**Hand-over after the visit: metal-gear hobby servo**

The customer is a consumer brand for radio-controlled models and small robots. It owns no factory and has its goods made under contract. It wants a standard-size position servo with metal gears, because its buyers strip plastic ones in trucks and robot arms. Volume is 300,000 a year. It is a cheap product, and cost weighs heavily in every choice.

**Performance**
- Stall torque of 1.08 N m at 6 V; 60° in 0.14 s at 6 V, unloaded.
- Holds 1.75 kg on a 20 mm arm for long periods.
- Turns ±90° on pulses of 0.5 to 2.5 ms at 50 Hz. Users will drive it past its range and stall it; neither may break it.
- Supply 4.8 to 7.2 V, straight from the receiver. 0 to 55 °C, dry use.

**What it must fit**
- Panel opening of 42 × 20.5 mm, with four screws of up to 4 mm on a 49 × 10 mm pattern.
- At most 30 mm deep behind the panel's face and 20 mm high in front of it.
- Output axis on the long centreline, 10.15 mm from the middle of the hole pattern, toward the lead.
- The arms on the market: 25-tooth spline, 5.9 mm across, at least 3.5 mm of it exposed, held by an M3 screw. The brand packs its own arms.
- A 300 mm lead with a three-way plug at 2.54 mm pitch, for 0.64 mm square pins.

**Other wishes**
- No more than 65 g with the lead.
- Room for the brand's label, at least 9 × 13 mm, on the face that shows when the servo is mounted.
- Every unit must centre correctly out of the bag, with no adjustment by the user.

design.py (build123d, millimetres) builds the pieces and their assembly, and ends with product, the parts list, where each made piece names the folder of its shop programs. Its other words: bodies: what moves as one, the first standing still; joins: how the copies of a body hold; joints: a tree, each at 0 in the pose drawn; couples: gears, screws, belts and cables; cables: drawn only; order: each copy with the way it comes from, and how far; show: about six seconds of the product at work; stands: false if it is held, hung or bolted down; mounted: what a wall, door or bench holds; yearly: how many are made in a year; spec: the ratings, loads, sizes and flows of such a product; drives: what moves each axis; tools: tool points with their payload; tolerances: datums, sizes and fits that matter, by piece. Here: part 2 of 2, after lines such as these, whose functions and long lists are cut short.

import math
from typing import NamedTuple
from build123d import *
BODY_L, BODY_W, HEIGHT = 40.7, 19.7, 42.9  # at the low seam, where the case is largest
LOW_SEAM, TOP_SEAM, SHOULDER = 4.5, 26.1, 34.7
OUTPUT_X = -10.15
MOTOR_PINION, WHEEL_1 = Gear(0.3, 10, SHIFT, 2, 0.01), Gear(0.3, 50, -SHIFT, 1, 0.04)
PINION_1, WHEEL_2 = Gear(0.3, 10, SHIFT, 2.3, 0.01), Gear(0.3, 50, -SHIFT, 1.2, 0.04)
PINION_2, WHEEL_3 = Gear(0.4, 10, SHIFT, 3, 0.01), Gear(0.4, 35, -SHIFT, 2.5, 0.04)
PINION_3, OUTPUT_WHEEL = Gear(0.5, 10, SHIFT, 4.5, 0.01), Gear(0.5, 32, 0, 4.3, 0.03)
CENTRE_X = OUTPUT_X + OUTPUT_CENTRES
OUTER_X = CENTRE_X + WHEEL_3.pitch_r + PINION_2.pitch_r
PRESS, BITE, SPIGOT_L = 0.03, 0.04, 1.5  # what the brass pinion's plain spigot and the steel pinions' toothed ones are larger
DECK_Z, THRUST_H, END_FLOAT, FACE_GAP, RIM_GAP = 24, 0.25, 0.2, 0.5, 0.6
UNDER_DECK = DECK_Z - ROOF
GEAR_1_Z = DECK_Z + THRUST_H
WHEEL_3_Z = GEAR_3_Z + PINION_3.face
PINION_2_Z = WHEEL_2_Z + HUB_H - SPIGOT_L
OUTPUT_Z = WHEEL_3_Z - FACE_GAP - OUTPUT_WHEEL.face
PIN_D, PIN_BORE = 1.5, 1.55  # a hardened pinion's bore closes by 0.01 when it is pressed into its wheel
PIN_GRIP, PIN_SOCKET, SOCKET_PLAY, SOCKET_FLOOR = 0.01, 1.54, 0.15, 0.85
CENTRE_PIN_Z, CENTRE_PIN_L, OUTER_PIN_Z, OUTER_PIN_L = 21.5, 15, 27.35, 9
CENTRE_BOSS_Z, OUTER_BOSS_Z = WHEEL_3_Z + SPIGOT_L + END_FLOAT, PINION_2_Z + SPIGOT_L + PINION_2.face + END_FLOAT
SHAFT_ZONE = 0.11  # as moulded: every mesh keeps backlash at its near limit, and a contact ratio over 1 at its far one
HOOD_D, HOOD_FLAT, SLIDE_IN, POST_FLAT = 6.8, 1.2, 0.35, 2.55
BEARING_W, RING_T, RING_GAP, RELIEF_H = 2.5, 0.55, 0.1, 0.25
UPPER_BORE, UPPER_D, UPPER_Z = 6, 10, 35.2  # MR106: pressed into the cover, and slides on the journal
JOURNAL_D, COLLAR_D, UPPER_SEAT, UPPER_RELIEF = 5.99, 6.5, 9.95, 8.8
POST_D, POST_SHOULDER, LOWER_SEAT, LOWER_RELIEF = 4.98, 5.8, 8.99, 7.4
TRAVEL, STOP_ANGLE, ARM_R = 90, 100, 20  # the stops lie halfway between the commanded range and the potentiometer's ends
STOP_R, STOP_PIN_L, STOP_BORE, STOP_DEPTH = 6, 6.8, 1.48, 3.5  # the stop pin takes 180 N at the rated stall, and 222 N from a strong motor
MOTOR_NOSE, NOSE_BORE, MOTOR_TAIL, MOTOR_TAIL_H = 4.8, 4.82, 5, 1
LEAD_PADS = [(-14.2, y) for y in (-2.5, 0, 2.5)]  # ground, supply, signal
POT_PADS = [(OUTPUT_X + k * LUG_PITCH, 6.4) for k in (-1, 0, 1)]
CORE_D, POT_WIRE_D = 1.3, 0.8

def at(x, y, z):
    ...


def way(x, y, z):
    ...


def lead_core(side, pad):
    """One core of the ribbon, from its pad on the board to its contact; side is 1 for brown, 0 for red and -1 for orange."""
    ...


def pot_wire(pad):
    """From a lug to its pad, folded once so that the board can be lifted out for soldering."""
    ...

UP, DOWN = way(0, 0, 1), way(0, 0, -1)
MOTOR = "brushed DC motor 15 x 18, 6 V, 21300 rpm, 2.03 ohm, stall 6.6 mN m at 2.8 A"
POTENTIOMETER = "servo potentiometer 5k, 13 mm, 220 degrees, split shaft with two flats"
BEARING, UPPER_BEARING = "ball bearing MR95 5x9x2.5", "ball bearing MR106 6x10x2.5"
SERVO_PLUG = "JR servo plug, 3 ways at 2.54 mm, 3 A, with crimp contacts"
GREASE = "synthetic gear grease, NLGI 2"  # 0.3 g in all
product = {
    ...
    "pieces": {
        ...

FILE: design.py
        "Outer pin": {"bought": f"hardened ground pin {PIN_D} h6 x {OUTER_PIN_L}", "material": "bearing steel 100Cr6", "finish": "steel"},
        "Stop pin": {"bought": f"DIN5402 hardened needle roller {PIN_D}x{STOP_PIN_L}", "material": "bearing steel 100Cr6", "finish": "steel"},
        "Bearing inner ring": {"bought": BEARING, "material": "bearing steel 100Cr6", "finish": "steel", "grams": 0.2},
        "Bearing outer ring": {"bought": BEARING, "material": "bearing steel 100Cr6", "finish": "steel", "grams": 0.3},
        "Upper bearing inner ring": {"bought": UPPER_BEARING, "material": "bearing steel 100Cr6", "finish": "steel", "grams": 0.2},
        "Upper bearing outer ring": {"bought": UPPER_BEARING, "material": "bearing steel 100Cr6", "finish": "steel", "grams": 0.35},
        "Motor can": {"bought": MOTOR, "material": "steel", "finish": "zinc steel", "grams": 9},
        "Motor rotor": {"bought": MOTOR, "material": "steel", "finish": "steel", "grams": 5},
        "Potentiometer": {"bought": POTENTIOMETER, "material": "PBT-GF30", "finish": "dark green plastic", "grams": 1.1},
        "Potentiometer shaft": {"bought": POTENTIOMETER, "material": "brass", "finish": "brass", "grams": 0.8},
        "Plug housing": {"bought": SERVO_PLUG, "material": "PA6", "finish": "black plastic", "grams": 0.2},
        "Plug contact": {"bought": SERVO_PLUG, "material": "phosphor bronze", "finish": "tin", "grams": 0.07},
    },
    "bodies": {
        "case": ["Middle case-1"],
        "output": ["Output gear-1", "Stop pin-1", "Bearing outer ring-1", "Upper bearing inner ring-1", "Potentiometer shaft-1"],
        "third gear": ["Third wheel-1", "Third pinion-1"],
        "second gear": ["Second wheel-1", "Second pinion-1"],
        "first gear": ["First wheel-1", "First pinion-1"],
        "rotor": ["Motor rotor-1", "Motor pinion-1"],
    },
    "joins": [
        ["Motor pinion-1", "Motor rotor-1", "press"],
        ["First pinion-1", "First wheel-1", "press"],
        ["Second pinion-1", "Second wheel-1", "press"],
        ["Third pinion-1", "Third wheel-1", "press"],
        ["Bearing outer ring-1", "Output gear-1", "press"],
        ["Stop pin-1", "Output gear-1", "press"],
        ["Potentiometer shaft-1", "Output gear-1", "press"],  # the split shaft springs in its socket, and the gear lifts off by hand
        ["Upper bearing outer ring-1", "Top cover-1", "press"],
        ["Centre pin-1", "Middle case-1", "press"],  # both pins are a push fit, trapped between blind sockets
        ["Outer pin-1", "Middle case-1", "press"],
        ["Motor can-1", "Middle case-1", "glue"],
        ["Control board-1", "Motor can-1", "solder"],
        ["Label-1", "Top cover-1", "glue"],
    ],
    "joints": [
        {"name": "output", "type": "hinge", "on": "case", "moves": "output", "at": at(OUTPUT_X, 0, UPPER_Z), "axis": UP, "range": [-TRAVEL, TRAVEL]},
        {"name": "third gear", "type": "hinge", "on": "case", "moves": "third gear", "at": at(CENTRE_X, 0, WHEEL_3_Z), "axis": UP},
        {"name": "second gear", "type": "hinge", "on": "case", "moves": "second gear", "at": at(OUTER_X, 0, PINION_2_Z + SPIGOT_L), "axis": UP},
        {"name": "first gear", "type": "hinge", "on": "case", "moves": "first gear", "at": at(CENTRE_X, 0, GEAR_1_Z + WHEEL_1.face), "axis": UP},
        {"name": "rotor", "type": "hinge", "on": "case", "moves": "rotor", "at": at(OUTER_X, 0, UNDER_DECK), "axis": UP},
    ],
    "couples": [  # listed from the output back; the motor is what drives
        {"follows": "third gear", "drive": "output", "ratio": -OUTPUT_WHEEL.teeth / PINION_3.teeth, "between": ["Third pinion-1", "Output gear-1"]},
        {"follows": "second gear", "drive": "third gear", "ratio": -WHEEL_3.teeth / PINION_2.teeth, "between": ["Second pinion-1", "Third wheel-1"]},
        {"follows": "first gear", "drive": "second gear", "ratio": -WHEEL_2.teeth / PINION_1.teeth, "between": ["First pinion-1", "Second wheel-1"]},
        {"follows": "rotor", "drive": "first gear", "ratio": -WHEEL_1.teeth / MOTOR_PINION.teeth, "between": ["Motor pinion-1", "First wheel-1"]},
    ],
    "drives": [{"joint": "output", "by": ["Motor can-1", "Motor rotor-1"], "rated": 0.35, "peak": 1.08, "speed": 430, "brake": False}],
    "tools": [{"on": "Output gear-1", "at": at(OUTPUT_X, ARM_R, HEIGHT), "payload_kg": 1.75}],  # the lasting load, at the hole of an arm that the user fits
    # Supply: 4.8 to 7.2 V from the receiver through the plug, on red (plus) and brown (ground); 0.95 A running and 2.8 A stalled at 6 V.
    # Logic rail: 3.3 V, 10 mA, from the board's regulator, for the controller and the potentiometer.
    # Motor: its tabs are soldered into the board, across a bridge of two P and two N MOSFETs, with 50 microseconds of dead time.
    # Potentiometer: three wires to the board; its wiper goes to the controller's analogue input.
    # Command: pulses of 0.5 to 2.5 ms at 50 Hz on orange, through 1k to the controller. There is no holding brake, fuse or stop button.
    # The board's program writes the controller's firmware: it closes the position loop, limits the current to 2.8 A from the start of a stall and as it reverses, and eases a stall to a third of that after 2 s.
    "cables": [
        *[{"d": CORE_D, "finish": finish, "through": lead_core(side, pad)}
          for side, pad, finish in zip((1, 0, -1), LEAD_PADS, ("#5e302c plastic", "#d9261f plastic", "#f47a1f plastic"))],
        *[{"d": POT_WIRE_D, "finish": finish, "through": pot_wire(pad)} for pad, finish in zip(POT_PADS, ("black plastic", "white plastic", "red plastic"))],
    ],
    "order": [
        {"put": ["Middle case-1"]},
        {"put": ["Potentiometer-1", "Potentiometer shaft-1"], "from": DOWN, "travel": 35},
        {"put": ["Potentiometer screw-1"], "from": DOWN, "travel": 25},
        {"group": "motor", "steps": [{"put": ["Motor can-1", "Motor rotor-1"]}, {"put": ["Motor pinion-1"], "from": UP, "travel": 6}]},
        {"put": ["@motor"], "from": DOWN, "travel": 28},  # it seats only with the peg in its hole
        {"put": ["Control board-1"], "from": DOWN, "travel": 6},  # programmed, with its wires soldered and the grommet threaded on the lead
        {"put": ["Grommet-1"], "from": DOWN, "travel": 8},
        {"group": "first gear", "steps": [{"put": ["First wheel-1"]}, {"put": ["First pinion-1"], "from": UP, "travel": 4}]},
        {"put": ["@first gear"], "path": [way(-SLIDE_IN, 0, 0), way(0, 0, 14)], "grease": f"{GREASE}: 0.03 g on its teeth, bore and thrust boss"},
        {"put": ["Centre pin-1", "Outer pin-1"], "from": UP, "travel": 16, "grease": f"{GREASE}: 0.02 g on each pin"},
        {"group": "second gear", "steps": [{"put": ["Second wheel-1"]}, {"put": ["Second pinion-1"], "from": UP, "travel": 5}]},
        {"put": ["@second gear"], "from": UP, "travel": 14, "grease": f"{GREASE}: 0.05 g on its teeth"},
        {"group": "output gear", "steps": [
            {"put": ["Output gear-1"]},
            {"put": ["Stop pin-1"], "from": UP, "travel": 12},
            {"put": ["Bearing inner ring-1", "Bearing outer ring-1"], "from": DOWN, "travel": 6}]},  # pressed by its outer ring
        {"put": ["@output gear"], "from": UP, "travel": 14, "grease": f"{GREASE}: 0.1 g on its teeth and journal"},  # onto the centred potentiometer, stop pin toward the cable end
        {"group": "third gear", "steps": [{"put": ["Third wheel-1"]}, {"put": ["Third pinion-1"], "from": DOWN, "travel": 5}]},
        {"put": ["@third gear"], "from": UP, "travel": 18, "grease": f"{GREASE}: 0.08 g on its teeth and end faces"},
        {"group": "top cover", "steps": [{"put": ["Top cover-1"]}, {"put": ["Upper bearing inner ring-1", "Upper bearing outer ring-1"], "from": DOWN, "travel": 15}]},
        {"put": ["@top cover"], "from": UP, "travel": 20},
        {"put": ["Bottom cover-1"], "from": DOWN, "travel": 8},
        {"put": [f"Case screw-{k}" for k in range(1, 5)], "from": DOWN, "travel": 34},
        {"put": ["Label-1"], "from": UP, "travel": 10},
        {"put": ["Plug housing-1", "Plug contact-1", "Plug contact-2", "Plug contact-3"], "from": way(-1, 0, 0), "travel": 10},  # crimped on the lead before it is soldered in
    ],  # At the final test the controller runs gently to both stops, and stores the potentiometer's readings there as its zero and scale.
    "show": [
        {"move": {"output": 60}, "seconds": 0.8},
        {"move": {"output": -60}, "seconds": 1.2},
        {"move": {"output": TRAVEL}, "seconds": 1.4},
        {"move": {"output": -TRAVEL}, "seconds": 1.6},
        {"move": {"output": 0}, "seconds": 1},
    ],
    "tolerances": {  # the centre pin's sockets are the datum of the other shafts
        "Middle case": {"datums": [[0, BODY_W / 2 - 0.6, TOP_SEAM], [CENTRE_X, 0, DECK_Z - 1], [OUTER_X, 0, OUTER_PIN_Z + 1]], "features": [
            {"at": [OUTER_X, 0, OUTER_PIN_Z + 1], "d": PIN_D - PIN_GRIP, "position": SHAFT_ZONE},
            {"at": [OUTER_X, 0, UNDER_DECK + 0.7], "d": NOSE_BORE, "size": [-0.04, 0.04], "position": SHAFT_ZONE},
            {"at": [OUTPUT_X, 0, OUTPUT_Z + 1], "d": POST_D, "size": [-0.04, 0.04], "position": SHAFT_ZONE}]},
        "Top cover": {"datums": [[0, BODY_W / 2 - 0.6, TOP_SEAM], [CENTRE_X, 0, CENTRE_BOSS_Z + 1], [OUTPUT_X, 0, UPPER_Z + 1]], "features": [
            {"at": [OUTER_X, 0, OUTER_BOSS_Z + 1], "d": PIN_SOCKET, "position": SHAFT_ZONE},
            {"at": [OUTPUT_X, 0, UPPER_Z + 1], "d": UPPER_SEAT, "size": [-0.05, 0.05], "position": SHAFT_ZONE}]},
        "Output gear": {"datums": [[LOWER_SEAT / 2 - 0.4, 0, BEARING_W], [0, 0, BEARING_W / 2]], "features": [
            {"at": [0, 0, BEARING_W / 2], "d": LOWER_SEAT, "size": "js6"},
            {"at": [0, 0, UPPER_Z - OUTPUT_Z + 1], "d": JOURNAL_D, "size": "js6", "position": 0.02}]},
    },
    "stands": False,
    "mounted": ["Top cover-1"],
    "spec": {
        "grams": 55,
        "volts": 6,
        "watts": 5.7,
        "celsius": [0, 55],
        "loads": [{"joint": "output", "newton_metres": 1.08}],
        "mates": [["Output gear-1", "M3"]],
    },
}
